Machinists, tool fitters and draughtsmen need strong light close to the work, and they move it many times a day. They need an adjustable task lamp that clamps to the edge of a bench. One hand pushes the light to a new place and lets go, and it must stay there with no knob to tighten. The light has to serve both sides of its mounting, turn sideways as well as up and down, and keep the bulb out of the user's eyes. However it is turned, the mains cord must not wind up.

The lamp works indoors in dry workshops, among metal chips and oily hands. Some owners will want to fix it to a wooden bench for good. It is sold through trade suppliers to small workshops, so cost matters more than a very light touch.

| Item | Target or limit |
|---|---|
| Volume | 2,000 a year |
| Works cost, with bulb and plug | at most £60 |
| Bench | 10 to 35 mm thick |
| Bench top taken up, from the edge | at most 60 mm |
| Reach from mounting axis, light pointing down 300 mm above the bench | at least 600 mm |
| Resistance to sagging, any position | at least 1.25 times the moment of the weight |
| Hand force at the shade, full reach | at most 15 N |
| Turn about the mounting | at least 250°, less than a full turn |
| Sideways turn of the light | at least 240°, less than a full turn |
| Bulb hidden on the user's side, light pointing down | from eyes up to 25° below the shade's edge |
| Duty | 20 moves a day for 10 years |
| Mass with cord and plug | at most 2.5 kg |
| Bulb | B22d cap, LED 8 W, 60 mm diameter, 106 mm long, wholly inside the shade |
| Electrical | 230 V, BS 1363 plug, IEC 60598, IP20 |

**Design reasoning**

## What the reach costs in torque

With the shade's edge 300 mm above the bench, the head's pivot is about 520 mm up. I put the shoulder pivot at 186 mm, so 600 mm of reach needs about 690 mm of arm. I choose 770 mm, as a 457 mm lower arm and a 313 mm forearm. That reaches 693 mm, and at 600 mm the elbow is still bent.

The worst load is everything level. The lower arm is 0.58 kg at 0.23 m, the forearm 0.19 kg at 0.60 m and the head 0.45 kg at 0.88 m, which makes 6.3 N m at the shoulder. The elbow carries 2.15 N m. The head's centre is 114 mm from its tilt pivot, which gives 0.50 N m.

## Holding the arm without a knob

| Way | At the brief's limits | Result |
|---|---|---|
| Counterweight on a 250 mm tail | 6.3 / (9.81 × 0.25) = 2.6 kg, more than the whole mass limit | loses on mass |
| Balance springs and parallel links | lightest to move, but adds links and pivots to both arms; the head still needs friction | loses on cost |
| Friction joints | few pieces, holds in every direction | chosen |

Friction has a price. A hand that lifts the arm works against both friction and weight. Even the least margin of 1.25 needs 2.25 × 6.3 / 0.88 = 16.1 N at the head's centre, over the 15 N limit. Since the limit is lost either way, I keep a larger reserve against wear.

## Four joints that slip at a set torque

**Shoulder.** Two flat bars straddle the post, so one M6 bolt loads two friction faces. A single bar beside the post has one face and holds half as much, 5.1 N m, which sags. The faces are leather on steel, with dry friction taken as 0.4. Disc springs press them with 1,100 N: 2 × 0.4 × 1,100 × 11.65 mm = 10.3 N m. That mean radius needs 34 mm leathers. Leathers no wider than the 19 mm bar would hold about 6.0 N m, so each bar carries a 35 mm disc.

**Wear.** The three pairs of springs in series are pressed 1.23 mm. About 0.4 mm can wear away before the torque falls to 1.25 × 6.3 = 7.9 N m, and the nut must then restore it.

**Elbow.** The bars squeeze a cast lug in the same way, set to 3.3 N m.

**Roll.** Two pressed plates pinch the forearm's 7 mm stub under sprung screws, and slip at about 0.7 N m.

**Tilt.** The yoke's ears press leathers on those plates with 150 N: 2 × 0.4 × 150 × 6.9 mm = 0.83 N m. A hollow rivet set hard on a sleeve fixes the preload.

## Standing on the bench edge

The post stands directly over the clamp screw. I size the mounting for the shoulder's slip torque, 10.3 N m. The jaw ends 18 mm from the screw, so the screw must hold 10.3 / 0.018 = 570 N. The casting's spine, 20 by 11 mm, then sees about 40 MPa.

The spindle's 12 mm journal turns in a 45 mm deep bore with 0.08 mm clearance. Its 10 mm stem carries 32 × 10,300 / (π × 10³) = 105 MPa. A side screw runs in a groove to keep it in, and meets a dowel there after 281°.

Gripped by the post plates alone, the stem is estimated to slip at 5 to 10 N of push at full reach. A 3 mm spring pin through plates and stem therefore locks them. The 21 N of a lifting hand, turned sideways, twists the post with 21 × 0.77 = 16.2 N m. That is 16.2 / 0.010 = 1,620 N at each side of the stem, where the pin bears 3,160 N. The stem sees 16 × 16,200 / (π × 10³) = 83 MPa of twist, and about four times that, 330 MPa, at the hole's edge; drawn bar yields at about 400 MPa. The hole lies on the neutral axis of the arm's moment.

## Cord and glare

A 5.4 mm three-core cord runs through eyes in the arm's hollow rivets. It has a slack bow at the wrist, and a pin stops the roll after 270°.

A shade cut square at 124 mm hides the bulb only to 15° below its edge. Cutting the rim at 18° would deepen the user's side alone and give 28°, but only about 14° once the post has swung a quarter turn. The shade is therefore cut square at 140 mm, about 28 g heavier.

The bulb's globe, 30 mm in radius, is centred 61 mm above the middle of the rim's bead. The bead is 1.8 mm in radius and runs 62 mm from the axis. From 25° below, the line of sight under the bead passes 61 cos 25° − 62 sin 25° + 1.8 = 30.9 mm from the globe's centre, and so misses the globe by 0.9 mm.

## Pieces, materials and processes

At 2,000 a year a casting pattern pays, but most press tools do not. Most flat work is therefore laser cut.

| Piece | Material | Process and what it asks |
|---|---|---|
| Clamp body | ductile iron | sand cast in one instead of welded from several; 1.2° draft, stock on the jaw |
| Thumbscrew | S355 | forged, turned, threaded; rounded paddle |
| Pad | S235 | laser cut, corners bent up |
| Spindle, spacers, wrist sleeve | 11SMnPb30 | turned from bar |
| Post and wrist plates | S355, cold-forming grade | laser blank, channel pressed; the 2 mm root radius in 2.5 mm sheet needs that grade |
| Arm bars | S355 | laser cut, 4 mm |
| Shoulder discs | S355 | turned, ground, spot welded to the bars |
| Elbow lug | cast steel | investment cast, faces ground |
| Forearm | S355 | 8 mm rod, ends turned down |
| Yoke | S235, 2 mm | stamped in a die; inside radii of one thickness or more |
| Shade | DC01, 0.6 mm | spun, trimmed, enamelled, rim rolled over a wire |
| Friction washers | leather | die cut |
| Cord eyes, cord clip, rim wire | stainless 304, spring steel, S235 | bent from wire or strip |

Most steel pieces are blackened and oiled. Screws, nuts, metal washers, pins, disc springs, hollow copper rivets, grommet, lampholder, cord grip, bulb, switch and plug are bought.

## Order of assembly

1. Run the thumbscrew through its boss, add the pad and flare the tip.
2. Press the dowel into the spindle and screw the post plates round it, in a jig that sets the dowel square to them. Drill through plates and stem in one pass and drive in the post pin. Lower the post on to its thrust washer and fit the side screw.
3. Weld the discs to the bars, rivet the bars over their spacers and fit the cord eyes.
4. Wash the blacking oil off every leather joint's faces. Slide the arm over the post; fit bolt, springs and nut.
5. Braze the forearm into its lug and press in the stop pin. Clamp on the wrist plates, rivet on the yoke, then bolt up the elbow.
6. Fit the grommet, thread the cord and wire the holder, earth first. Fit the shade, its ring and the bulb, then clip the cord to the forearm.
7. Set the nuts and wrist screws to their slip torques.

## Check against the brief

The model that follows has neither the oil shields nor the stouter stops called for below; these, the open sums and tests, and the buyer's answer on hand force hold up its release.

| Target | Verdict |
|---|---|
| 2,000 a year | to be tested on the first batch |
| £60 | not costed; friction joints, laser blanks and the one-piece casting serve it, the yoke's die does not. Piece prices and assembly time have to be summed |
| Bench 10 to 35 mm | met: 4 to 40 mm |
| Bench top 60 mm | met: 52 mm |
| Reach 600 mm | met: 693 mm |
| Sagging 1.25 | to be tested: 1.6 shoulder, 1.5 elbow, 1.4 roll, 1.7 tilt as calculated dry; missed with oil in the shoulder, 5.1 / 6.3 = 0.8 |
| Hand force 15 N | missed: (10.3 + 6.3) / 0.88 = 19 N to lift at the head's centre, about 21 N with the light pointing down; 5 N to lower. Will the buyer accept this, or pay for a spring that carries part of the weight? |
| Turn about the mounting 250° | missed: 281° between stops, but a hard push can bend the side screw's point |
| Sideways turn 240° | 270° between stops, but the 2 mm stop pin has hardly any reserve: 21 N at the shade's rim puts 21 × 0.218 / 0.0034 = 1,350 N on it, where it bears 1,410 N in shear. A stouter pin has to be worked out |
| Both sides of the mounting, light up and down | met: the shoulder's 299° carries the arm over the post from level to level, 180°; the head tilts through 313° |
| Cord must not wind up | missed while the swivel stop can be forced, and open at the roll pin; shoulder, elbow and tilt all stop short of a full turn |
| Bulb hidden to 25° | to be tested: 25.6° from every side as calculated, to be checked with a bulb in the holder |
| Duty | to be tested over 20 × 365 × 10 = 73,000 moves, measuring the wear of leathers and spindle |
| Mass 2.5 kg | met: 2.0 kg nominal, about 2.2 kg summed over the pieces |
| Bulb inside the shade | met, by about 31 mm |
| Electrical | IP20 by design; IEC 60598 to be tested |
| Permanent fixing | met: two 4.5 mm holes for wood screws, with the thumbscrew left tight; without it, an arm leaning over the bench would pull them with 10.3 / 0.006 = 1,700 N |

The weak spots come from my own choices, and stay open:

- **Oil.** If it halves the friction, the shoulder holds 5.1 N m and the arm sinks. The leathers must be shielded from oil, at some cost, and the joints tested with oily hands. The shields have to be worked out: the leathers reach almost to the edges of the pieces that press them, and past the bars at the elbow, which leaves a shield no seat.
- **Tilt joint.** It is riveted, so its springs take up wear but no one can retighten it. If the duty test brings it below 1.25 × 0.50 = 0.63 N m, a bolt and lock nut must replace the rivet, with a shorter sleeve that leaves room to tighten them.
- **Swivel stop.** It can be forced: the 21 N of a lifting hand, turned against the stop, would put 21 × 0.77 / 0.005 = 3,200 N on the side screw's 3.5 mm point, enough to bend it. The stop must be stouter. Point, dowel and the metal that holds them have to be worked out for that push, or the stop moved further from the axis.
- **Spindle.** It is not hardened where the side screw drags. If the groove scores in the duty test, it must be case-hardened.
- **Cord.** It bends tightly inside the yoke, though it does not flex there. The bend has to be checked against the cord maker's least radius, and the entry moved if it is tighter.
- **Earthing.** Holder, yoke and shade are earthed. Arm, post and clamp rely on the cord's sheath, which chips can cut. Over the cores' own insulation it spares them an earth, but the cord must be tested sliding through its eyes among chips. A leaflet, still to be written, must tell the owner to replace it once cut.
- **Edges.** The bars' cut edges and the clamp's machined edges need deburring by hand.

design.py (build123d, millimetres) builds the pieces and their assembly, and ends with product, the parts list, where each made piece names the folder of its shop programs. Its other words: bodies: what moves as one, the first standing still; joins: how the copies of a body hold; joints: a tree, each at 0 in the pose drawn; stops: copies that meet at the end of a range; cables: drawn only; order: each copy with the way it comes from, and how far; show: about six seconds of the product at work; stands: false if it is held, hung or bolted down; mounted: what a wall, door or bench holds; yearly: how many are made in a year; spec: the ratings, loads, sizes and flows of such a product. Part 1 of 2:

FILE: design.py
"""Clamp-on machinist's lamp with friction joints."""
from math import asin, atan, cos, degrees, hypot, pi, radians, sin, sqrt, tan

from build123d import *


# Stance
BENCH = 400  # the clamp's jaw above the floor
SHOULDER_H = 186  # shoulder pivot above the bench
ARM_L, FOREARM_L = 457, 313  # between pivots
ARM_ANGLE, FOREARM_ANGLE, HEAD_ANGLE = 40.5, -41, -102

# Clamp body
DRAFT = 1.2
PLATE_W, PLATE_T, PLATE_R = 64, 6, 5
PEDESTAL_H = 71
PEDESTAL = [(4.5, 22.5), (8.5, 18.8), (13, 16.5), (20, 14.3), (31, 12.2), (49, 10.3), (PEDESTAL_H + 2, 9)]  # as cast: height, half width
FIXING_D, FIXING_AT = 4.5, 26  # holes for wood screws
SPINE_W, FLARE_W, FLARE_H = 20, 31, 15
THROAT = 20
JAW_STOCK, JAW_END = 2.3, 18  # machining stock, and where the milled jaw ends
OPENING, BOSS_H, BOSS_D, BOSS_TIP_D = 43.5, 12.5, 19, 13
BORE_D, BORE_L, BOSS_SINK_D = 12, 45, 7.5
SWIVEL_SCREW_H, SWIVEL_SCREW_D, SWIVEL_SCREW_L = 51, 5, 8
DOG_D, DOG_L = 3.5, 1.6  # the swivel screw's point

# Thumbscrew and pad
SCREW_D, SCREW_PITCH, SCREW_L = 6, 1, 50
RUN_OUT = 1  # the thread ends the screw's travel this far before the collar seats
COLLAR_D, COLLAR_L, SHANK_D = 9.5, 4, 8  # shank: as forged
PADDLE_W, PADDLE_H, PADDLE_T, PADDLE_DROP = 26, 17, 6, 11
TIP_D, TIP_BORE, TIP_FLOOR, PEEN_D, PEEN_AT = 3, 2.2, 0.5, 3.8, 1.3  # hollow tip, flared in the pad's countersink
PAD_W, PAD_T, PAD_CORNER_R = 15.5, 2, 0.8
PAD_FLAT, PAD_BEND_R, PAD_BEND = 5.5, 3, 15  # its corners are turned up to bite; radius at mid thickness
PAD_TIP = (PAD_W - 2 * PAD_CORNER_R) / sqrt(2) + PAD_CORNER_R
PAD_H = PAD_T + (PAD_TIP - PAD_FLAT - (PAD_BEND_R - PAD_T / 2) * tan(radians(PAD_BEND / 2))) * tan(radians(PAD_BEND))
PAD_BORE, PAD_SINK_D = TIP_D + 0.2, 5
PAD_GAP = 21.5  # bench thickness as set

# Spindle and post
SPINDLE_D, SPINDLE_L, SPINDLE_R = 10, 130, 1  # length, and the radius at its shoulder and in its groove
JOURNAL_D, JOURNAL_L = BORE_D - 0.08, BORE_L - 1
FOOT_RELIEF, FOOT_L = 1, 4  # the foot tapers, clear of the bore's unreamed end
GROOVE_D, GROOVE_W = 9, 6
DOWEL_D, DOWEL_HOLE, DOWEL_L, DOWEL_TOP = 3, 2.97, 6, 5.7  # stands in the groove, and meets the swivel screw short of a full turn
DOWEL_ROOM = 2  # under the dowel, for the reamer's lead: the dowel is pressed to its height, not to the floor
THRUST_D, THRUST_BORE, THRUST_T = 10, 5.3, 1  # ISO 7089 M5 brass washer
SLIT = 1  # between paired plates, so that their screws squeeze
PACKING_D, SHIM_D = 30, 14  # fill the slit at the shoulder and wrist pivots
SHEET_T, ROOT_R = 2.5, 2  # post and wrist plates: one screw diameter thick
POST_L, POST_TOP_R, POST_FOOT_R, POST_NOSE = 111, 17.5, 16, 28
POST_SCREWS, POST_SCREW_Y = (39, 87), 12.8
POST_PIN_D, POST_PIN_L, POST_PIN_AT = 3, 16, 63  # locks the plates to the spindle; drilled through all three at once
PLATE_SCREW_D, PLATE_SCREW_PITCH, PLATE_SCREW_HOLE, PLATE_SCREW_L = 2.5, 0.45, 2.9, 2 * SHEET_T + SLIT

# Lower arm
LEATHER_T, SQUEEZED = 1, 0.9  # friction washers as cut and as fitted
DISC_D, DISC_T, DISC_CROWN_D, DISC_RIM = 35, 1.6, 24, 0.8
BAR_W, BAR_T = 19, 4
BAR_GAP = SLIT + 2 * (SHEET_T + SQUEEZED + DISC_T)
SHOULDER_HOLE, ELBOW_HOLE, WRIST_HOLE, RIVET_HOLE = 6.2, 5.2, 8.2, 6.2
SHOULDER_BOLT_L, ELBOW_BOLT_L = 35, 30
RIVET_END = 50
RIVETS = [RIVET_END + i * (ARM_L - 2 * RIVET_END) / 3 for i in range(4)]
RIVET_D, RIVET_BORE, RIM_D, RIM_H = 6, 5, 10.5, 1.2
ARM_RIVET_L, WRIST_RIVET_L, CURL_D = 22, 20, 8.4  # under the rim as bought, and the end as rolled over
SPACER_D = 10
LEATHERS = {"Shoulder": (34, SHOULDER_HOLE), "Elbow": (21, ELBOW_HOLE), "Wrist": (18, WRIST_HOLE)}  # outside, bore
# Shoulder, elbow, roll and tilt slip at 10.3, 3.3, 0.7 and 0.8 N m: 1.4 to 1.7 times their greatest gravity moments.
# The leathers run dry: the blacking's oil is washed off the discs, plates, lug, bar ends and ears before they go in.
# The springs stand in series, so that they follow the faces as these settle and wear. Nuts and screws are set to those torques.
# Disc springs: outside, bore, thickness, free height, how far each is pressed, how many are nested, and how many nests in series
SPRINGS = {"Shoulder": (18, 6.2, 0.7, 1.25, 0.41, 2, 3), "Elbow": (15, 5.2, 0.5, 1, 0.38, 2, 3),
           "Roll": (8, 3.2, 0.5, 0.7, 0.15, 1, 3), "Wrist": (16, 8.2, 0.4, 0.9, 0.35, 1, 5)}

# Forearm and wrist
LUG_D, LUG_T, NECK_L, NECK_D = 25.5, BAR_GAP - 2 * SQUEEZED, 20, 10
ROD_D, SOCKET_D, SPIGOT_D, SPIGOT_L = 8, 7, 6.9, 10  # brazed spigot
ROD_SHORT = 16  # the rod ends this far before the wrist pivot
STUB_D, END_PLAY = 7, 0.2  # the rod is turned down where the wrist plates grip it; its shoulder stops the head sliding up the rod
PIN_D, PIN_L, PIN_AT, PIN_OUT = 2, 8, 18.4, 2.3  # stands out of the rod on one side, and keeps the head on
WRIST_L, WRIST_NOSE_R, WRIST_CORNER_R = 31.5, 9, 4.5
WRIST_SCREW, WRIST_SCREW_L = (24.3, 10), 8  # both from behind, with springs under their heads; length
WINDOW_AT, WINDOW_R, WINDOW_END = 17.5, 7, 19.5
TONGUE_W = 3.3  # in the rear plate's window: it stops the pin short of a full turn
SLEEVE_D = 8  # the wrist rivet is set hard on a sleeve behind the front ear, whose length gives the springs their preload
BACKING_D, BACKING_T = 12, 1  # washer between those springs and the rivet's curl

# Yoke: each side runs from the base's middle to the ear
YOKE_T, YOKE_L, YOKE_W, YOKE_DEPTH = 2, 76, 41, 45
EAR_R, EAR_L = 9.2, 8.5
YOKE_R, YOKE_SHOULDER_R, YOKE_SLOPE = 3, 13, 57  # radii at mid thickness
EAR_Y = SLIT / 2 + SHEET_T + SQUEEZED + YOKE_T / 2
SLOPE_L = ((YOKE_DEPTH - YOKE_T) / 2 - EAR_Y - (YOKE_R + YOKE_SHOULDER_R) * (1 - cos(radians(YOKE_SLOPE)))) / sin(radians(YOKE_SLOPE))
SLOPE_END = EAR_L + (YOKE_R + YOKE_SHOULDER_R) * sin(radians(YOKE_SLOPE)) + SLOPE_L * cos(radians(YOKE_SLOPE))
YOKE_SIDE = [(YOKE_DEPTH - YOKE_T) / 2 - YOKE_R, (YOKE_R, 90), YOKE_L - YOKE_T / 2 - YOKE_R - SLOPE_END,
             (YOKE_SHOULDER_R, YOKE_SLOPE), SLOPE_L, (YOKE_R, -YOKE_SLOPE), EAR_L + EAR_R]
YOKE_SHOULDER_W = 26
GROMMET_HOLE, GROMMET_BORE = 10, 7
HOLDER_HOLE = 29  # B22d shade hole
EARTH_AT, EARTH_HOLE = 34, 4.3  # M4 earth stud in the rear leg, below the pivot
KEY_HOLE = 6  # in the rear leg: it takes the head of the holder's terminal screw, so that the holder cannot turn

# Shade
SHADE_T, CROWN_R, CROWN_FILLET, CONE_ANGLE = 0.6, 29, 8, 12.5  # inside sizes
SHADE_L, BEAD_R = 140, 1.8  # length to the middle of the rim's bead: it hides the bulb from every side
RIM_WIRE_D, WIRE_GAP = 2 * (BEAD_R - SHADE_T), 1  # the wire in the bead, and the degrees between its ends

# Electrics
HOLDER_D, HOLDER_H, SKIRT_D, SKIRT_L, SKIRT_PITCH = 32, 25, 28.5, 18, 0.98  # B22d holder with 1 1/8 in x 26 skirt
CAP_D, CAP_AT, CAP_L, CAP_PINS = 22, 5, 25, 7  # B22d cap
BULB_D, BULB_L, BULB_SEAM = 60, 106, 60
ENTRY_D, GRIP_THREAD, GRIP_H, GRIP_SCREW_H = 10, 5, 8, 3.8  # M10 x 1 entry; the grip is low, so that the wrist plates swing over it
TERMINAL_AT, TERMINAL_H = 6, 13
PILLAR_W, PILLAR_END, PILLAR_SCREW_D, PILLAR_SCREW_L = 6, 19.8, 3, 5  # the holder's earth terminal
SWITCH_L, SWITCH_W, SWITCH_H, ROCKER_PIVOT = 74, 30, 21, 17.4
PLUG_L, PLUG_W, PLUG_H, PLUG_PITCH = 49, 51, 21, 22.2  # BS 1363
TOOTHED_T, TAG_T, TAG_BARREL, TAG_L = 0.5, 0.75, 3.3, 11  # toothed washer and ring terminal

# Cord, its eyes and its clip: runs, and bends as (radius at mid thickness, angle)
CORD_D, CORE_D = 5.4, 1.95  # H03VV-F 3G0.75: no sheathed flex with an earth core is made much thinner
CORD_BOW = 45  # between clip and grommet the cord bows so far to the front: slack for the head's tilt and roll
EYE_WIRE, EYE_BORE = 1, 6.8  # the cord slides in the eyes as the arm folds
EYE_LOOP = [((EYE_BORE + EYE_WIRE) / 2, 130), 1.1, (1.5, -40)]
EYE_LEG, EYE_FOOT = BAR_GAP + 2 * BAR_T + 0.3, (1.6, -165)  # the feet are turned down over the rivet's curl after fitting
CLIP_AT, CLIP_W, CLIP_T, CLIP_WRAP = 147, 9.5, 0.5, 25
CLIP_LOOP_R, CLIP_LEG, CLIP_R, CLIP_FLAT, CLIP_JAW_R = 2.25, 5.5, 2.25, 0.6, (ROD_D + CLIP_T) / 2 - 0.1  # the jaws are closer than the rod
CLIP_BACK = (CLIP_JAW_R + CLIP_R) * cos(radians(CLIP_WRAP)) - CLIP_R - CLIP_FLAT * sin(radians(CLIP_WRAP)) - CLIP_LOOP_R
CLIP_DROP = CLIP_LOOP_R + CLIP_LEG + (CLIP_JAW_R + CLIP_R) * sin(radians(CLIP_WRAP)) + CLIP_FLAT * cos(radians(CLIP_WRAP))
CLIP_SIDE = [CLIP_BACK, (CLIP_LOOP_R, 90), CLIP_LEG, (CLIP_R, -CLIP_WRAP), CLIP_FLAT, (CLIP_JAW_R, CLIP_WRAP + 21), CLIP_FLAT, (CLIP_R, -50), 2.5]

UP = (Align.CENTER, Align.CENTER, Align.MIN)
DOWN = (Align.CENTER, Align.CENTER, Align.MAX)
POINT = tan(radians(31))  # depth of a drill's point over its radius


def trail(start, steps):
    """A centre line of runs and bends that sets off along +x, with its mirror image."""
    with BuildLine() as line:
        at, way = Vector(start), Vector(1, 0)
        for step in steps:
            edge = JernArc(at, way, *step) if isinstance(step, tuple) else Line(at, at + way * step)
            at, way = edge @ 1, edge % 1
        mirror(about=Plane.YZ)
    return line.wire()


def strip(path, thickness):
    """The section of a strip that is bent along the path."""
    return trace(path, thickness, mode=Mode.PRIVATE)


def turned(*outline):
    """A solid of revolution about z from (radius, height) corners."""
    with BuildPart() as part:
        with BuildSketch(Plane.XZ):
            Polygon(*outline, align=None)
        revolve(axis=Axis.Z)
    return part.part


def make_ring(outside, bore, thickness):
    with BuildPart() as ring:
        Cylinder(outside / 2, thickness, align=UP)
        Hole(bore / 2)
    return ring.part


def drafted_square(half, corner):
    """A square whose front and back fall away from the parting plane, x = 0."""
    side = half * (1 - tan(radians(DRAFT)))
    with BuildSketch() as square:
        Polygon((0, -half), (half, -side), (half, side), (0, half), (-half, side), (-half, -side), align=None)
        fillet([v for v in square.vertices() if abs(v.X) > 1], corner)
    return square.sketch


def make_clamp_casting():
    """As cast, parted on x = 0: C-frame, plate with stock under its jaw, flared pedestal and boss."""
    back, foot = PLATE_W / 2, -OPENING - BOSS_H
    with BuildPart() as frame:
        with BuildSketch(Plane.YZ) as side:
            Polygon((0, -OPENING - 0.7), (0, foot + 0.7), (back - 1, foot + 0.7), (back - 1, 3), (THROAT, 3), (THROAT, -OPENING - 0.7), align=None)
            fillet(side.vertices().sort_by_distance((THROAT, -OPENING))[0], 5)
            fillet(side.vertices().sort_by_distance((back, foot))[0], 14)
        extrude(amount=FLARE_W / 2 + 1, both=True, taper=DRAFT)
        with BuildSketch(Plane.XZ) as front:
            half = [(BOSS_TIP_D / 2 - 1, foot), (BOSS_D / 2 - 0.7, -OPENING - 6), (SPINE_W / 2, -OPENING + 6), (SPINE_W / 2, -FLARE_H), (FLARE_W / 2, 3)]
            Polygon(*half, *[(-x, z) for x, z in half[::-1]], align=None)
            fillet([v for v in front.vertices() if foot + 1 < v.Y < -OPENING], 12)
            fillet([v for v in front.vertices() if abs(v.Y + FLARE_H) < 0.1], 50)
        extrude(amount=PLATE_W, both=True, mode=Mode.INTERSECT)
        flanks = [e for f in frame.faces() if abs(f.normal_at().X) > 0.7 for e in f.edges()]
        fillet([e for e in flanks if flanks.count(e) == 1 and e.center().Y > 1 and e.center().Z < 2], 2)
    with BuildPart() as body:
        with BuildSketch(Plane.XY.offset(-2 * JAW_STOCK)):
            add(drafted_square(back, PLATE_R))
        extrude(amount=PLATE_T + 2 * JAW_STOCK + 0.2)
        fillet(body.edges().group_by(Axis.Z)[-1], 2)
        with BuildSketch(Plane.YZ):
            Polygon((-back - 2, -JAW_STOCK), (JAW_END - 1, -JAW_STOCK), (JAW_END - 0.1, 0.1), (back + 2, 0.1), (back + 2, PLATE_T), (-back - 2, PLATE_T), align=None)
        extrude(amount=back + 1, both=True, taper=DRAFT, mode=Mode.INTERSECT)
        for height, half in PEDESTAL:
            with BuildSketch(Plane.XY.offset(height)):
                add(drafted_square(half, 2))
        loft()
        add(frame)
        with BuildSketch(Plane.XZ):  # screw boss
            with BuildLine():
                rim = Polyline((BOSS_TIP_D / 2, foot + 0.4), (0, foot - 0.1), (0, 0.2 - OPENING), (BOSS_D / 2, -0.45 - OPENING))
                TangentArc(rim @ 1, rim @ 0, tangent=(0, -1))
            make_face()
        revolve(axis=Axis.Z)
    return body.part


def make_clamp_body():
    with BuildPart() as body:
        add(make_clamp_casting())
        with Locations((0, JAW_END, 0)):  # milled jaw
            Box(2 * PLATE_W, PLATE_W, PLATE_T, align=(Align.CENTER, Align.MAX, Align.MAX), mode=Mode.SUBTRACT)
        split(bisect_by=Plane.XY.offset(PEDESTAL_H), keep=Keep.BOTTOM)
        floor = PEDESTAL_H - BORE_L
        add(turned((0, PEDESTAL_H), (0, floor - BORE_D / 2 * POINT), (BORE_D / 2, floor), (BORE_D / 2, PEDESTAL_H)), mode=Mode.SUBTRACT)
        with Locations(Plane.YZ.offset(-SPINE_W / 2) * Pos(0, SWIVEL_SCREW_H)):
            Cylinder(SWIVEL_SCREW_D / 2, SPINE_W, mode=Mode.SUBTRACT)
        with Locations((0, 0, -OPENING - BOSS_H / 2)):
            Cylinder(SCREW_D / 2, 2 * BOSS_H, mode=Mode.SUBTRACT)
        with Locations((0, 0, -OPENING - BOSS_H)):
            Cone(BOSS_SINK_D / 2, 0, BOSS_SINK_D / 2, align=UP, mode=Mode.SUBTRACT)
        with Locations((-FIXING_AT, -FIXING_AT), (FIXING_AT, -FIXING_AT)):
            Cylinder(FIXING_D / 2, 3 * PLATE_T, mode=Mode.SUBTRACT)
    return body.part


def make_paddle():
    """The forged end of the thumbscrew, under z = 0: an oval with crowned faces, and a collar."""
    with BuildPart() as paddle:
        with BuildSketch() as half:
            with BuildLine():
                crown = TangentArc((0, PADDLE_T / 2), (PADDLE_H / 2, PADDLE_T / 4), tangent=(1, 0))
                Polyline(crown @ 1, (PADDLE_H / 2 + 0.1, 0), (0, 0), crown @ 0)
            make_face()
            fillet(half.vertices().sort_by_distance(crown @ 1)[0], 1.4)
            mirror(about=Plane.XZ)
        lens = revolve(axis=Axis.Y, mode=Mode.PRIVATE)
        with Locations((0, 0, -PADDLE_DROP)):
            add(scale(lens, (PADDLE_W / PADDLE_H, 1, 1), mode=Mode.PRIVATE))
        add(turned((0, 0), (0, -2 * COLLAR_L), (COLLAR_D / 2, -COLLAR_L + 1), (COLLAR_D / 2, -1.5), (SHANK_D / 2, 0)))
    return paddle.part


def make_thumbscrew(peened=True):
    """Before it is flared, the tip is a plain tube of the same volume."""
    r, bore, flare = TIP_D / 2, TIP_BORE / 2, (PEEN_D - TIP_D) / 2
    plain = PEEN_AT + flare * (1 + flare / (r + bore))
    tip = [(r, PEEN_AT), (r + flare, PEEN_AT + flare), (bore + flare, PEEN_AT + flare), (bore, PEEN_AT)] if peened else [(r, plain), (bore, plain)]
    with BuildPart() as screw:
        add(turned((0, -SCREW_L), (SCREW_D / 2, -SCREW_L), (SCREW_D / 2, -0.6), (SCREW_D / 2 - 0.6, 0), (r, 0), *tip, (bore, TIP_FLOOR), (0, TIP_FLOOR - bore * POINT)))
        with Locations((0, 0, -SCREW_L)):
            add(make_paddle())
    return screw.part


def make_pad():
    path = trail((0, PAD_T / 2), [PAD_FLAT, (PAD_BEND_R, PAD_BEND), PAD_W / 2])
    with BuildPart() as pad:
        for diagonal in (Plane.XZ, Plane.YZ):
            extrude(diagonal * strip(path, PAD_T), amount=PAD_FLAT, both=True)
        with BuildSketch():
            RectangleRounded(PAD_W, PAD_W, PAD_CORNER_R, rotation=45)
        extrude(amount=2 * PAD_H, mode=Mode.INTERSECT)
        with Locations((0, 0, PAD_T)):
            CounterSinkHole(PAD_BORE / 2, PAD_SINK_D / 2, counter_sink_angle=90)
    return pad.part


SPINDLE_FOOT = PEDESTAL_H - BORE_L - (BORE_D - THRUST_D) / 2 * POINT + THRUST_T  # above the bench
GROOVE_AT = SWIVEL_SCREW_H - SPINDLE_FOOT
DOWEL_SEAT = Plane((0, DOWEL_TOP - DOWEL_L, GROOVE_AT), x_dir=(1, 0, 0), z_dir=(0, 1, 0))  # on the neutral axis of the arm's moment


def make_spindle():
    with BuildPart() as spindle:
        with BuildSketch(Plane.XZ) as half:
            Rectangle(JOURNAL_D / 2, JOURNAL_L, align=Align.MIN)
            Rectangle(SPINDLE_D / 2, SPINDLE_L, align=Align.MIN)
            Polygon((JOURNAL_D / 2 - FOOT_RELIEF, 0), (JOURNAL_D / 2, 0), (JOURNAL_D / 2, FOOT_L), align=None, mode=Mode.SUBTRACT)
            with Locations((SPINDLE_D / 2, JOURNAL_L)):
                Rectangle(JOURNAL_D / 2 - SPINDLE_D / 2, SPINDLE_R, align=Align.MIN)
            with Locations((SPINDLE_D / 2 + SPINDLE_R, JOURNAL_L + SPINDLE_R)):
                Circle(SPINDLE_R, mode=Mode.SUBTRACT)
            with Locations((GROOVE_D / 2, GROOVE_AT)):
                RectangleRounded(BORE_D, GROOVE_W, SPINDLE_R, align=(Align.MIN, Align.CENTER), mode=Mode.SUBTRACT)
        revolve(axis=Axis.Z)
        with Locations(DOWEL_SEAT):
            add(turned((0, -DOWEL_ROOM - DOWEL_HOLE / 2 * POINT), (DOWEL_HOLE / 2, -DOWEL_ROOM), (DOWEL_HOLE / 2, DOWEL_L), (0, DOWEL_L)), mode=Mode.SUBTRACT)
        with Locations(Plane.XZ * Pos(0, SHOULDER_H - POST_PIN_AT - SPINDLE_FOOT)):  # post pin, on the same neutral axis
            Hole(POST_PIN_D / 2)
    return spindle.part


def channel_form(radius, level, root, nose):
    """All that lies under one face of a pressed plate: a flat at level, and a round channel along +x that closes at nose."""
    reach = 150
    with BuildSketch(Plane.YZ.offset(nose)) as section:
        Circle(radius)
        with Locations((0, level)):
            Rectangle(reach, 20, align=(Align.CENTER, Align.MAX))
        fillet([v for v in section.vertices() if abs(v.Y - level) < 0.01 and abs(v.X) < 2 * radius], root)
    with BuildPart() as form:
        extrude(section.sketch, amount=reach)
        revolve(split(section.sketch, Plane.XZ, mode=Mode.PRIVATE), Axis((nose, 0, 0), (0, 0, 1)), -180)
    return form.part

def channel_forms(rod, nose):
    """The forms under a plate's outer and inner face."""
    return channel_form(rod / 2 + SHEET_T, SLIT / 2 + SHEET_T, ROOT_R, nose), channel_form(rod / 2, SLIT / 2, ROOT_R + SHEET_T, nose)


POST_FORM = (SPINDLE_D, POST_NOSE)
WRIST_FORM = (STUB_D, WINDOW_AT)


def belt(r0, r1, apart):
    """Two circles on the x axis and the straight sides between them."""
    s = (r0 - r1) / apart
    c = sqrt(1 - s * s)
    with BuildSketch() as outline:
        with BuildLine():
            a = ThreePointArc((r0 * s, r0 * c), (-r0, 0), (r0 * s, -r0 * c))
            b = ThreePointArc((apart + r1 * s, r1 * c), (apart + r1, 0), (apart + r1 * s, -r1 * c))
            Line(a @ 0, b @ 0)
            Line(a @ 1, b @ 1)
        make_face()
    return outline.sketch


def post_outline():
    return belt(POST_TOP_R, POST_FOOT_R, POST_L - POST_FOOT_R)


def make_post_plate():
    """The shoulder pivot is the origin; the spindle lies along +x."""
    outer, inner = channel_forms(*POST_FORM)
    with BuildPart() as plate:
        extrude(post_outline(), amount=SPINDLE_D)
        add(outer, mode=Mode.INTERSECT)
        add(inner, mode=Mode.SUBTRACT)
        Hole(SHOULDER_HOLE / 2)
        with Locations((POST_PIN_AT, 0)):
            Hole(POST_PIN_D / 2)
        for x in POST_SCREWS:  # clear on one side and tapped on the other, so that front and rear are alike
            with Locations((x, POST_SCREW_Y)):
                Hole(PLATE_SCREW_HOLE / 2)
            with Locations((x, -POST_SCREW_Y)):
                Hole(PLATE_SCREW_D / 2)
    return plate.part


def make_shoulder_disc():
    return turned((SHOULDER_HOLE / 2, 0), (DISC_D / 2, 0), (DISC_D / 2, DISC_RIM), (DISC_CROWN_D / 2, DISC_T), (SHOULDER_HOLE / 2, DISC_T))

def make_arm_bar():
    with BuildPart() as bar:
        with BuildSketch():
            with Locations((ARM_L / 2, 0)):
                SlotCenterToCenter(ARM_L, BAR_W)
            Circle(SHOULDER_HOLE / 2, mode=Mode.SUBTRACT)
            with Locations((ARM_L, 0)):
                Circle(ELBOW_HOLE / 2, mode=Mode.SUBTRACT)
            with Locations([(x, 0) for x in RIVETS]):
                Circle(RIVET_HOLE / 2, mode=Mode.SUBTRACT)
        extrude(amount=BAR_T)
    return bar.part


def make_spacer():
    return make_ring(SPACER_D, RIVET_HOLE, BAR_GAP)


def make_leather(joint):
    return make_ring(*LEATHERS[joint], LEATHER_T)


def eye_path(opened=True):
    """As made, the legs are straight."""
    legs = [EYE_LEG, EYE_FOOT] if opened else [EYE_LEG - EYE_FOOT[0] * radians(EYE_FOOT[1])]
    return trail((0, -EYE_LOOP[0][0]), EYE_LOOP + legs)


def make_cord_eye(opened=True):
    path = eye_path(opened)
    with BuildPart() as eye:
        with BuildSketch(Plane(path @ 0, z_dir=path % 0)):
            Circle(EYE_WIRE / 2)
        sweep(path=path)
    return eye.part


def make_lug_casting():
    """A disc that runs out into a round neck along +x."""
    with BuildPart() as lug:
        Cylinder(LUG_D / 2, LUG_T)
        fillet(lug.edges().filter_by(GeomType.CIRCLE), 1)
        with BuildSketch(Plane.YZ.offset(4)):
            Ellipse(LUG_D / 2 - 1, LUG_T / 2 - 0.6)
        with BuildSketch(Plane.YZ.offset(NECK_L)):
            Circle(NECK_D / 2)
        loft()
    return lug.part


def make_elbow_lug():
    with BuildPart() as lug:
        add(make_lug_casting())
        Hole(ELBOW_HOLE / 2)
        with Locations(Plane.YZ.offset(NECK_L - SPIGOT_L - 0.5)):
            add(turned((0, -SOCKET_D / 2 * POINT), (SOCKET_D / 2, 0), (SOCKET_D / 2, NECK_L), (0, NECK_L)), mode=Mode.SUBTRACT)
    return lug.part


ROD_L = FOREARM_L - NECK_L - ROD_SHORT
STUB_L = WRIST_L + END_PLAY - ROD_SHORT
PIN_Z = FOREARM_L - NECK_L - PIN_AT


def make_forearm():
    with BuildPart() as rod:
        Cylinder(SPIGOT_D / 2, SPIGOT_L, align=DOWN)
        chamfer(rod.edges().sort_by(Axis.Z)[0], 0.5)
        Cylinder(ROD_D / 2, ROD_L - STUB_L, align=UP)
        Cylinder(STUB_D / 2, ROD_L, align=UP)
        with Locations(Plane.XZ * Pos(0, PIN_Z)):
            Hole(PIN_D / 2)
    return rod.part


def make_cord_clip():
    with BuildPart() as clip:
        extrude(strip(trail((0, -CLIP_DROP), CLIP_SIDE), CLIP_T), amount=CLIP_W / 2, both=True)
    return clip.part


WRIST_SCREWS = [(WRIST_SCREW[0], side * WRIST_SCREW[1]) for side in (1, -1)]


def wrist_outline():
    with BuildSketch() as outline:
        with BuildLine():
            heel = CenterArc((0, 0), WRIST_NOSE_R, 180, -77)
            corner = CenterArc(WRIST_SCREW, WRIST_CORNER_R, 103, -78)
            Line(heel @ 1, corner @ 0)
            TangentArc((WRIST_L, 0), corner @ 1, tangent=(0, 1))
            mirror(about=Plane.XZ)
        make_face()
    return outline.sketch


def make_wrist_plate(rear=False):
    """The wrist pivot is the origin; the forearm lies along +x, and its stop pin swings in the window."""
    outer, inner = channel_forms(*WRIST_FORM)
    with BuildPart() as plate:
        extrude(wrist_outline(), amount=ROD_D)
        add(outer, mode=Mode.INTERSECT)
        add(inner, mode=Mode.SUBTRACT)
        with BuildSketch():
            with Locations((WINDOW_AT, 0)):
                Circle(WINDOW_R)
            with Locations((WINDOW_AT, 0)):
                Rectangle(WINDOW_R, 2 * WINDOW_R, align=(Align.MIN, Align.CENTER))
            split(bisect_by=Plane.YZ.offset(WINDOW_END), keep=Keep.BOTTOM)
            if rear:
                with Locations((WINDOW_AT, 0)):
                    Rectangle(WINDOW_R, TONGUE_W, align=(Align.MIN, Align.CENTER), mode=Mode.SUBTRACT)
        extrude(amount=ROD_D, mode=Mode.SUBTRACT)
        Hole(WRIST_HOLE / 2)
        with Locations(WRIST_SCREWS):  # clear in the rear plate, tapped in the front one
            Hole((PLATE_SCREW_HOLE if rear else PLATE_SCREW_D) / 2)
    return plate.part


def stack(joint):
    """The height of a joint's springs as fitted."""
    thickness, height, pressed, nested, nests = SPRINGS[joint][2:]
    return nests * ((nested - 1) * thickness + height - pressed)


EAR_FACE = EAR_Y + YOKE_T / 2
SLEEVE_L = 2 * EAR_FACE - YOKE_T + stack("Wrist")
WRIST_GRIP = YOKE_T + SLEEVE_L + BACKING_T


def make_wrist_sleeve():
    return make_ring(SLEEVE_D, RIVET_HOLE, SLEEVE_L)


# The yoke hangs from its pivot along -y, with the pivot on x. The cord enters the middle of the front slope.
CORD_ENTRY = Plane((EAR_Y + YOKE_R * (1 - cos(radians(YOKE_SLOPE))) + SLOPE_L / 2 * sin(radians(YOKE_SLOPE)),
                    -EAR_L - YOKE_R * sin(radians(YOKE_SLOPE)) - SLOPE_L / 2 * cos(radians(YOKE_SLOPE)), 0),
                   x_dir=(0, 0, 1), z_dir=(cos(radians(YOKE_SLOPE)), sin(radians(YOKE_SLOPE)), 0))
EARTH_SEAT = Plane((YOKE_T - YOKE_DEPTH / 2, -EARTH_AT, 0), x_dir=(0, -1, 0), z_dir=(1, 0, 0))  # inside the rear leg
KEY_AT = YOKE_L - YOKE_T - TERMINAL_H
YOKE_EDGE = [(EAR_L, EAR_R), (SLOPE_END, YOKE_SHOULDER_W / 2), (YOKE_L - YOKE_T / 2 - YOKE_R, YOKE_W / 2)]  # below the pivot, half width


def make_yoke():
    with BuildPart() as yoke:
        extrude(strip(trail((0, YOKE_T / 2 - YOKE_L), YOKE_SIDE), YOKE_T), amount=YOKE_W / 2, both=True)
        with BuildSketch(Plane.YZ):
            with BuildLine():
                ear = CenterArc((0, 0), EAR_R, 0, 90)
                Polyline(ear @ 1, *[(-drop, half) for drop, half in YOKE_EDGE], (-YOKE_L, YOKE_W / 2), (-YOKE_L, 0))
                mirror(about=Plane.XZ)
            make_face()
            Circle(RIVET_HOLE / 2, mode=Mode.SUBTRACT)
        extrude(amount=YOKE_DEPTH, both=True, mode=Mode.INTERSECT)
        with Locations(Plane.YZ):  # the rear ear slides on the sleeve
            Cylinder(WRIST_HOLE / 2, 2 * EAR_FACE, align=DOWN, mode=Mode.SUBTRACT)
        with Locations(Plane.XZ.offset(YOKE_L)):
            Cylinder(HOLDER_HOLE / 2, 4 * YOKE_T, mode=Mode.SUBTRACT)
        with Locations(CORD_ENTRY):
            Cylinder(GROMMET_HOLE / 2, 2 * YOKE_T, mode=Mode.SUBTRACT)
        with Locations(EARTH_SEAT):
            Cylinder(EARTH_HOLE / 2, 3 * YOKE_T, mode=Mode.SUBTRACT)
        with Locations(EARTH_SEAT * Pos(KEY_AT - EARTH_AT, 0)):
            Cylinder(KEY_HOLE / 2, 3 * YOKE_T, mode=Mode.SUBTRACT)
    return yoke.part


def shade_cup(grow, depth):
    """The solid cone inside the shade, or grow further out; the crown's outer face is z = 0."""
    slope, top = tan(radians(CONE_ANGLE)), SHADE_T - grow
    radius = CROWN_R + grow / cos(radians(CONE_ANGLE))
    with BuildPart() as cup:
        with BuildSketch(Plane.XZ) as half:
            Polygon((0, top), (radius + slope * top, top), (radius + slope * depth, depth), (0, depth), align=None)
            fillet(half.vertices().sort_by_distance((radius, top))[0], CROWN_FILLET + grow)
        revolve(axis=Axis.Z)
    return cup.part


def rim_plane(beyond=0):
    return Plane.XY.offset(SHADE_L + beyond)


def make_shade_shell(beyond=0):
    """The spun cone, trimmed square so far beyond the bead's middle."""
    with BuildPart() as shell:
        add(shade_cup(SHADE_T, 1.5 * SHADE_L))
        add(shade_cup(0, 2 * SHADE_L), mode=Mode.SUBTRACT)
        split(bisect_by=rim_plane(beyond), keep=Keep.BOTTOM)
        Cylinder(HOLDER_HOLE / 2, 4 * SHADE_T, mode=Mode.SUBTRACT)
    return shell.part


def rim_path(gap=0):
    """The bead's middle: a circle of four arcs round the rim, open by so many degrees."""
    radius = CROWN_R + (BEAD_R + SHADE_T / 3) / cos(radians(CONE_ANGLE)) + SHADE_L * tan(radians(CONE_ANGLE))
    with BuildLine(rim_plane()) as path:
        CenterArc((0, 0), radius, gap - 45, 90 - gap)
        CenterArc((0, 0), radius, 45, 90)
        CenterArc((0, 0), radius, 135, 90)
        CenterArc((0, 0), radius, 225, 90)
    return path.wire()


def make_shade():
    path = rim_path()
    with BuildPart() as shade:
        add(make_shade_shell())
        with BuildSketch(Plane(path @ 0, x_dir=rim_plane().z_dir, z_dir=path % 0)):  # the edge is rolled over the rim wire and ends near the wall
            Circle(BEAD_R)
            Circle(RIM_WIRE_D / 2, mode=Mode.SUBTRACT)
            Rectangle(2 * BEAD_R, 0.2, rotation=205, align=(Align.MIN, Align.CENTER), mode=Mode.SUBTRACT)
        sweep(path=path)
    return shade.part


def make_rim_wire():
    path = rim_path(WIRE_GAP)
    with BuildPart() as wire:
        with BuildSketch(Plane(path @ 0, z_dir=path % 0)):
            Circle(RIM_WIRE_D / 2)
        sweep(path=path)
    return wire.part


# Bought parts

def make_slotted_screw(d, length, head, height, dome):
    with BuildPart() as screw:
        with BuildSketch(Plane.XZ):
            with BuildLine():
                side = Polyline((0, height), (0, -length), (0.4 * d, -length), (d / 2, 0.1 * d - length), (d / 2, 0), (head / 2, 0), (head / 2, height - dome))
                EllipticalCenterArc((0, height - dome), head / 2, dome, start_angle=0, arc_size=90)
            make_face()
        revolve(axis=Axis.Z)
        with Locations((0, 0, height)):
            Box(head, d / 5, 0.8 * height, mode=Mode.SUBTRACT)
    return screw.part


def make_swivel_screw():
    with BuildPart() as screw:
        add(make_slotted_screw(SWIVEL_SCREW_D, SWIVEL_SCREW_L - DOG_L, 8.5, 3.3, 0.4))
        Cylinder(DOG_D / 2, SWIVEL_SCREW_L, align=DOWN)
    return screw.part


def make_dowel():
    with BuildPart() as dowel:
        Cylinder(DOWEL_D / 2, DOWEL_L, align=UP)
        chamfer(dowel.edges().filter_by(GeomType.CIRCLE), 0.2)
    return dowel.part


def make_lock_nut(d, flats, hexagon, height):
    with BuildPart() as nut:
        with BuildSketch():
            RegularPolygon(flats / 2, 6, major_radius=False)
        extrude(amount=hexagon)
        Cylinder(0.47 * flats, height, align=UP)
        chamfer(nut.edges().sort_by(Axis.Z)[-1], 0.07 * flats)
        Hole(d / 2)
    return nut.part


def make_disc_spring(joint):
    outside, bore, thickness, height = SPRINGS[joint][:4]
    with BuildPart() as spring:
        with BuildSketch(Plane.XZ) as cone:
            Polygon((outside / 2, 0), (outside / 2, thickness), (bore / 2, height), (bore / 2, height - thickness), align=None)
            fillet(cone.vertices(), 0.12 * thickness)
        revolve(axis=Axis.Z)
    return spring.part


def make_hollow_rivet(grip, length):
    """As set: the rim that it is bought with at z = 0, and at z = -grip the curl that the rest of the tube gives."""
    middle, half = (CURL_D + RIVET_BORE) / 4, (CURL_D - RIVET_BORE) / 4
    curl = (length - grip) * (RIVET_D**2 - RIVET_BORE**2) / (4 * pi * middle * half)
    with BuildPart() as rivet:
        with BuildSketch(Plane.XZ):
            with BuildLine():
                ThreePointArc((RIVET_BORE / 2, 0), ((RIVET_BORE + RIM_D) / 4, RIM_H), (RIM_D / 2, 0))
                Polyline((RIM_D / 2, 0), (RIVET_D / 2, 0), (RIVET_D / 2, -grip), (CURL_D / 2, -grip))
                EllipticalCenterArc((middle, -grip), half, curl, start_angle=180, arc_size=180)
                Line((RIVET_BORE / 2, 0), (RIVET_BORE / 2, -grip))
            make_face()
        revolve(axis=Axis.Z)
    return rivet.part


def make_spring_pin(d=PIN_D, length=PIN_L):
    """As fitted, under z = 0, with its slot toward -y."""
    with BuildPart() as pin:
        Cylinder(d / 2, length, align=DOWN)
        chamfer(pin.edges().filter_by(GeomType.CIRCLE), 0.45, 0.2)
        Hole(0.3 * d)
        with Locations((0, -d / 2)):
            Box(0.12 * d, d, length, align=DOWN, mode=Mode.SUBTRACT)
    return pin.part


def make_earth_tag():
    with BuildPart() as tag:
        with BuildSketch():
            Circle(4)
            Rectangle(6.8, 2.8, align=(Align.MIN, Align.CENTER))
            Circle(EARTH_HOLE / 2, mode=Mode.SUBTRACT)
        extrude(amount=TAG_T)
        with Locations(Plane.YZ.offset(6.2) * Pos(0, TAG_BARREL / 2)):
            add(make_ring(TAG_BARREL, TAG_BARREL - 2 * TAG_T, TAG_L - 6.2))
    return tag.part


def make_grommet():
    flange = YOKE_T / 2 + 1.8
    with BuildPart() as grommet:
        Cylinder(GROMMET_HOLE / 2 + 2, 2 * flange)
        Hole(GROMMET_BORE / 2)
        fillet(grommet.edges().filter_by(GeomType.CIRCLE), 0.7)
        with Locations((0, 0, -YOKE_T / 2)):
            add(make_ring(2 * GROMMET_HOLE, GROMMET_HOLE, YOKE_T), mode=Mode.SUBTRACT)
    return grommet.part


PILLAR = Location(Plane.XZ.offset(PILLAR_END)) * Pos(0, -TERMINAL_H)


def make_holder_shell():
    """Seats on z = 0; the skirt with its two bayonet slots points to +z."""
    r, bore = HOLDER_D / 2, CAP_D / 2 + 0.2
    with BuildPart() as shell:
        add(turned((ENTRY_D / 2, -HOLDER_H), (7, -HOLDER_H), (7, -23), (r - 3, -20), (r - 1, -17), (r - 1, -10), (r + 1, -10), (r + 1, -6), (r, -6), (r, 0), (SKIRT_D / 2, 0),
                   (SKIRT_D / 2, SKIRT_L), (bore, SKIRT_L), (bore, 0), (r - 2.5, -1), (r - 2.5, -17), (r - 4, -19), (ENTRY_D / 2, GRIP_THREAD - HOLDER_H)))
        for side in (0, 180):
            with BuildSketch(Plane.XZ.rotated((0, 0, side))):
                with Locations((bore + 1, CAP_AT + CAP_PINS)):
                    Rectangle(3.4, 2.1)
            revolve(axis=Axis.Z, revolution_arc=30, mode=Mode.SUBTRACT)
            with Locations(Rot(0, 0, side) * Pos(bore + 1, 0, CAP_AT + CAP_PINS)):
                Box(3.4, 2.2, 2.1, mode=Mode.SUBTRACT)
            with Locations(Rot(0, 0, side + 30) * Pos(bore + 1, 0, CAP_AT + CAP_PINS - 1.05)):
                Box(3.4, 2.6, SKIRT_L, align=UP, mode=Mode.SUBTRACT)
        with Locations(PILLAR):  # earth terminal, inside and out
            Box(PILLAR_W, PILLAR_W, 2 * PILLAR_W, align=DOWN)
            Cylinder(PILLAR_SCREW_D / 2, PILLAR_SCREW_L + 1.5, align=DOWN, mode=Mode.SUBTRACT)
    return shell.part


def make_holder_insert():
    with BuildPart() as insert:
        add(turned((0, -10), (HOLDER_D / 2 - 2.5, -10), (HOLDER_D / 2 - 2.5, -1), (CAP_D / 2 + 0.2, 0), (0, 0)))
        with Locations((-TERMINAL_AT, 0), (TERMINAL_AT, 0)):
            Hole(2)
    return insert.part


def make_holder_plunger():
    return turned((0, -TERMINAL_H), (2, -TERMINAL_H), (2, 1), (1.5, 1), (1.5, CAP_AT), (0, CAP_AT))


def make_shade_ring():
    return turned((SKIRT_D / 2, 0), (19, 0), (19, 1.5), (16, 1.5), (16, 7), (SKIRT_D / 2, 7))


def make_grip_body():
    with BuildPart() as body:
        add(turned((3.5, -GRIP_THREAD), (ENTRY_D / 2, -GRIP_THREAD), (ENTRY_D / 2, 0), (6.5, 0), (6.5, GRIP_H - 1.2), (5.3, GRIP_H), (3.5, GRIP_H)))
        with Locations(Plane.YZ * Pos(0, GRIP_SCREW_H)):
            Cylinder(2, 10, align=UP, mode=Mode.SUBTRACT)
    return body.part


def make_grip_screw():
    with BuildPart() as screw:
        with Locations(Plane.YZ.offset(CORD_D / 2) * Pos(0, GRIP_SCREW_H)):
            Cylinder(2, 5.4, align=UP)
        with Locations((CORD_D / 2 + 5.4, 0, GRIP_SCREW_H)):
            Box(2, 5, 0.8, mode=Mode.SUBTRACT)
    return screw.part


def make_bulb_cap():
    with BuildPart() as cap:
        with Locations((0, 0, 1)):
            Cylinder(CAP_D / 2, CAP_L - 1, align=UP)
        with Locations((-TERMINAL_AT, 0), (TERMINAL_AT, 0)):
            Cylinder(2.5, 1, align=UP)
        with Locations(Plane.YZ * Pos(0, CAP_PINS)):
            Cylinder(1, CAP_D + 4.6)
    return cap.part


SEAM_R = sqrt((BULB_D / 2) ** 2 - (BULB_L - BULB_D / 2 - BULB_SEAM) ** 2)


def make_bulb_housing():
    return turned((0, CAP_L), (13, CAP_L), (15, CAP_L + 12), (SEAM_R, BULB_SEAM), (0, BULB_SEAM))


def make_bulb_globe():
    with BuildPart() as globe:
        with Locations((0, 0, BULB_L - BULB_D / 2)):
            Sphere(BULB_D / 2)
            Sphere(BULB_D / 2 - 1.2, mode=Mode.SUBTRACT)
        split(bisect_by=Plane.XY.offset(BULB_SEAM))
    return globe.part


def make_switch_shell():
    with BuildPart() as shell:
        with BuildSketch():
            RectangleRounded(SWITCH_L, SWITCH_W, 11)
        extrude(amount=SWITCH_H)
        fillet(shell.edges().filter_by(Plane.XY), 3)
        with Locations((0, 0, SWITCH_H)):
            Box(18.5, 12.4, SWITCH_H - 1, mode=Mode.SUBTRACT)
        with Locations(Plane.XZ * Pos(0, ROCKER_PIVOT)):
            Cylinder(1.05, 14.4, mode=Mode.SUBTRACT)
        for side in (-1, 1):
            with Locations(Plane.YZ.offset(side * SWITCH_L / 2) * Pos(0, SWITCH_H / 2)):
                Cylinder(3, 18, mode=Mode.SUBTRACT)
    return shell.part


def make_switch_rocker():
    with BuildPart() as rocker:
        with BuildSketch(Plane.XZ):
            with Locations(Location((0, ROCKER_PIVOT), 8)):
                Circle(9)
                Polygon((-9, -1.5), (9, -1.5), (9, 5.2), (0, 4.1), (-9, 5.2), align=None, mode=Mode.INTERSECT)
        extrude(amount=6, both=True)
        with Locations(Plane.XZ * Pos(0, ROCKER_PIVOT)):
            Cylinder(1, 14)
    return rocker.part

def make_plug_body():
    """Lies on its back; the cord leaves along -x."""
    with BuildPart() as plug:
        with BuildSketch():
            RectangleRounded(PLUG_L, PLUG_W, 8)
        extrude(amount=PLUG_H)
        fillet(plug.edges().group_by(Axis.Z)[0], 4)
        with Locations(Plane.YZ.offset(-PLUG_L / 2) * Pos(0, PLUG_H / 2)):
            Cylinder(3, 18, mode=Mode.SUBTRACT)
    return plug.part


def make_plug_contacts():
    with BuildPart() as contacts:
        with Locations((-PLUG_PITCH / 2, PLUG_PITCH / 2, PLUG_H), (-PLUG_PITCH / 2, -PLUG_PITCH / 2, PLUG_H)):
            Box(4, 6.35, 17.7, align=UP)
        with Locations((PLUG_PITCH / 2, 0, PLUG_H)):
            Box(8, 4, 22.7, align=UP)
        chamfer(contacts.edges().filter_by_position(Axis.Z, PLUG_H + 17, 2 * PLUG_L), 1)
    return contacts.part


def link(at, angle):
    """A link's frame: x along it, z toward the front."""
    return Location(Plane(at, x_dir=(cos(radians(angle)), 0, sin(radians(angle))), z_dir=(0, -1, 0)))


def spot(frame, x=0, y=0, z=0):
    return list((frame * Pos(x, y, z)).position)


def way(frame, x=0, y=0, z=0):
    return list((frame * Pos(x, y, z)).position - frame.position)


BASE = Pos(0, 0, BENCH)
POST = link((0, 0, BENCH + SHOULDER_H), -90)
ARM = link(POST.position, ARM_ANGLE)
ELBOW = ARM * Pos(ARM_L, 0)
FOREARM = link(ELBOW.position, FOREARM_ANGLE)
WRIST = FOREARM * Pos(FOREARM_L, 0) * Rot(0, 0, 180)
HEAD = link(WRIST.position, HEAD_ANGLE)
YOKE = HEAD * Location(Plane((0, 0, 0), x_dir=(0, 0, 1), z_dir=(0, -1, 0)))
HOLDER = HEAD * Location(Plane.YZ.offset(YOKE_L - YOKE_T))
SHADE = HOLDER * Pos(0, 0, YOKE_T)
GRIP = HOLDER * Pos(0, 0, -HOLDER_H) * Rot(0, 180, 0)
BULB = HOLDER * Pos(0, 0, CAP_AT)

PAD = BASE * Pos(0, 0, -PAD_GAP - PAD_H)
SPINDLE = BASE * Pos(0, 0, SPINDLE_FOOT)
SWITCH = Pos(0, 90, 0)
PLUG = SWITCH * Pos(160, 0)
EARTH = YOKE * Location(EARTH_SEAT)
REAR = Rot(180, 0, 0)
SIDES = (Location(), REAR)
PLATE_FACE = SLIT / 2 + SHEET_T
ARM_FACE = BAR_GAP / 2 + BAR_T
EYE_Z = ARM_FACE + RIM_H + EYE_BORE / 2


def springs(frame, face, joint):
    """Behind the face, every other nest turned over."""
    thickness, height, _, nested, nests = SPRINGS[joint][2:]
    spring, turns = make_disc_spring(joint), (Location(), Pos(0, 0, height) * REAR)
    return [frame * REAR * Pos(0, 0, face + n * stack(joint) / nests + i * thickness) * turns[n % 2] * spring for n in range(nests) for i in range(nested)]


if __name__ == "__main__":
    post_plate, bar, disc = make_post_plate(), make_arm_bar(), make_shoulder_disc()
    plate_screw, wrist_screw = (make_slotted_screw(PLATE_SCREW_D, length, 5, 2, 1.4) for length in (PLATE_SCREW_L, WRIST_SCREW_L))
    assembly = Compound(children=[
        BASE * make_clamp_body(),  # Clamp body-1
        PAD * make_thumbscrew(),  # Thumbscrew-1
        PAD * make_pad(),  # Pad-1
        SPINDLE * Pos(0, 0, -THRUST_T) * make_ring(THRUST_D, THRUST_BORE, THRUST_T),  # Thrust washer-1
        SPINDLE * make_spindle(),  # Spindle-1
        SPINDLE * Location(DOWEL_SEAT) * make_dowel(),  # Swivel stop-1
        BASE * Pos(-GROOVE_D / 2 - SWIVEL_SCREW_L, 0, SWIVEL_SCREW_H) * Rot(0, -90, 90) * make_swivel_screw(),  # Swivel screw-1
        *[POST * side * post_plate for side in SIDES],  # Post plate
        *[POST * side * Pos(x, POST_SCREW_Y, PLATE_FACE) * plate_screw for side in SIDES for x in POST_SCREWS],  # Plate screw
        POST * Pos(0, 0, -SLIT / 2) * make_ring(PACKING_D, 6.4, SLIT),  # Packing washer-1
        POST * Pos(POST_PIN_AT, 0, POST_PIN_L / 2) * make_spring_pin(POST_PIN_D, POST_PIN_L),  # Post pin-1
        *[ARM * side * Pos(0, 0, BAR_GAP / 2 - DISC_T - LEATHER_T) * make_leather("Shoulder") for side in SIDES],  # Shoulder washer
        *[ARM * side * Pos(0, 0, BAR_GAP / 2 - DISC_T) * disc for side in SIDES],  # Shoulder disc
        *[ARM * side * Pos(0, 0, BAR_GAP / 2) * bar for side in SIDES],  # Arm bar
        *[ARM * Pos(x, 0, -BAR_GAP / 2) * make_spacer() for x in RIVETS],  # Spacer
        *[ARM * Pos(x, 0, ARM_FACE) * make_hollow_rivet(2 * ARM_FACE, ARM_RIVET_L) for x in RIVETS],  # Arm rivet
        *[ARM * Location(Plane((x, 0, EYE_Z), x_dir=(0, 1, 0), z_dir=(-1, 0, 0))) * make_cord_eye() for x in RIVETS[1:]],  # Cord eye
        ARM * Pos(0, 0, ARM_FACE) * Rot(0, 0, -28) * make_slotted_screw(6, SHOULDER_BOLT_L, 12, 3.6, 1.4),  # Shoulder bolt-1
        *springs(ARM, ARM_FACE, "Shoulder"),  # Shoulder spring
        ARM * REAR * Pos(0, 0, ARM_FACE + stack("Shoulder")) * make_lock_nut(6, 10, 5.2, 7),  # Shoulder nut-1
        *[ELBOW * side * Pos(0, 0, BAR_GAP / 2 - LEATHER_T) * make_leather("Elbow") for side in SIDES],  # Elbow washer
        ELBOW * Pos(0, 0, ARM_FACE) * Rot(0, 0, 90) * make_slotted_screw(5, ELBOW_BOLT_L, 9, 4, 3.2),  # Elbow bolt-1
        *springs(ELBOW, ARM_FACE, "Elbow"),  # Elbow spring
        ELBOW * REAR * Pos(0, 0, ARM_FACE + stack("Elbow")) * make_lock_nut(5, 8, 4.7, 6.2),  # Elbow nut-1
        FOREARM * make_elbow_lug(),  # Elbow lug-1
        FOREARM * Location(Plane.YZ.offset(NECK_L)) * make_forearm(),  # Forearm-1
        WRIST * Pos(PIN_AT, 0, STUB_D / 2 + PIN_OUT) * make_spring_pin(),  # Stop pin-1
        FOREARM * Pos(CLIP_AT, 0) * Rot(0, 90, 0) * make_cord_clip(),  # Cord clip-1
        WRIST * make_wrist_plate(),  # Wrist plate-1
        WRIST * REAR * make_wrist_plate(rear=True),  # Wrist stop plate-1
        *[spring for at in WRIST_SCREWS for spring in springs(WRIST * Pos(*at), PLATE_FACE, "Roll")],  # Roll spring
        *[WRIST * Pos(*at) * REAR * Pos(0, 0, PLATE_FACE + stack("Roll")) * wrist_screw for at in WRIST_SCREWS],  # Wrist screw
        WRIST * Pos(0, 0, -SLIT / 2) * make_ring(SHIM_D, SLEEVE_D + 0.05, SLIT),  # Shim-1
        *[HEAD * side * Pos(0, 0, EAR_FACE - YOKE_T - LEATHER_T) * make_leather("Wrist") for side in SIDES],  # Wrist washer
        YOKE * make_yoke(),  # Yoke-1
        *springs(HEAD, EAR_FACE, "Wrist"),  # Wrist spring
        HEAD * Pos(0, 0, EAR_FACE - YOKE_T - SLEEVE_L) * make_wrist_sleeve(),  # Wrist sleeve-1
        HEAD * Pos(0, 0, EAR_FACE - WRIST_GRIP) * make_ring(BACKING_D, RIVET_D + 0.05, BACKING_T),  # Backing washer-1
        HEAD * Pos(0, 0, EAR_FACE) * make_hollow_rivet(WRIST_GRIP, WRIST_RIVET_L),  # Wrist rivet-1
        YOKE * Location(CORD_ENTRY) * make_grommet(),  # Grommet-1
        EARTH * Pos(0, 0, -YOKE_T) * REAR * make_slotted_screw(4, 10, 8, 2.4, 1),  # Earth screw-1
        EARTH * make_ring(8, EARTH_HOLE, TOOTHED_T),  # Toothed washer-1
        EARTH * Pos(0, 0, TOOTHED_T) * make_earth_tag(),  # Earth terminal-1
        EARTH * Pos(0, 0, TOOTHED_T + TAG_T) * make_lock_nut(4, 7, 3.2, 5),  # Earth nut-1
        SHADE * make_shade(),  # Shade-1
        SHADE * make_rim_wire(),  # Rim wire-1
        HOLDER * make_holder_shell(),  # Lampholder shell-1
        HOLDER * PILLAR * make_slotted_screw(PILLAR_SCREW_D, PILLAR_SCREW_L, 5.5, 2, 0.3),  # Terminal screw-1
        HOLDER * make_holder_insert(),  # Lampholder insert-1
        *[HOLDER * Pos(x, 0) * make_holder_plunger() for x in (-TERMINAL_AT, TERMINAL_AT)],  # Lampholder contact
        SHADE * Pos(0, 0, SHADE_T) * make_ring(37, HOLDER_HOLE, TOOTHED_T),  # Shade lock washer-1
        HOLDER * Pos(0, 0, YOKE_T + SHADE_T + TOOTHED_T) * make_shade_ring(),  # Shade ring-1
        GRIP * make_grip_body(),  # Cord grip-1
        GRIP * make_grip_screw(),  # Cord grip screw-1
        BULB * make_bulb_cap(),  # Bulb cap-1
        BULB * make_bulb_housing(),  # Bulb housing-1
        BULB * make_bulb_globe(),  # Bulb globe-1
        SWITCH * make_switch_shell(),  # Cord switch-1
        SWITCH * make_switch_rocker(),  # Switch rocker-1
        PLUG * make_plug_body(),  # Plug-1
        PLUG * make_plug_contacts(),  # Plug contacts-1
    ])

STEEL, BLACK = "blackened steel", "black plastic"
HOLDER_UNIT = "brass bayonet lampholder B22d with earth terminal inside and out, M10x1 entry, 250 V, 2 A"
GRIP_UNIT = "short nylon cord grip with side screw, M10x1, cord 4.5 to 6.8 mm"
BULB_UNIT = "lamp bulb A60 B22d, LED 8 W, 806 lm, 230 V"
SWITCH_UNIT = "through-cord rocker switch, 2 A 250 V, two-pole, earth run through"
PLUG_UNIT = "mains plug BS 1363 with 3 A fuse and cord grip, on 3 m of 3-core cord H03VV-F 3G0.75"


def thread(male, d, pitch, start, end):
    return {"male": male, "d": d, "pitch": pitch, "from": start, "to": end}


def made(folder, material, finish=STEEL, **more):
    return {"folder": folder, "material": material, "finish": finish, **more}


def bought(name, material="steel", finish=STEEL, **more):
    return {"bought": name, "material": material, "finish": finish, **more}


def screw(name, d, pitch, length, *metal):
    return bought(name, *metal, threads=[thread(True, d, pitch, [0, 0, 0], [0, 0, -length])])


def copies(name, *numbers):
    return [f"{name}-{n}" for n in numbers]


def spring_copies(joint, stacks=1):
    nested, nests = SPRINGS[joint][5:]
    return copies(f"{joint} spring", *range(1, stacks * nests * nested + 1))


def put(names, side, travel, **more):
    return {"put": names if isinstance(names, list) else [names], "from": side, "travel": travel, **more}


def hinge(name, on, moves, frame, axis, **more):
    return {"name": name, "type": "hinge", "on": on, "moves": moves, "at": spot(frame), "axis": axis, **more}


FRONT, BACK, ABOVE, BELOW = [0, -1, 0], [0, 1, 0], [0, 0, 1], [0, 0, -1]
MOUTH = way(HEAD, 1)
DEAD = degrees(atan(DOG_D / GROOVE_D) + asin(DOWEL_D / hypot(DOG_D, GROOVE_D)))  # between the swivel screw and its stop as they meet
RANGE = {"swivel": [DEAD - 270, 90 - DEAD], "shoulder": [-100, 199], "elbow": [-65.93, 254], "roll": [-135, 135], "tilt": [-95.7, 217.7]}
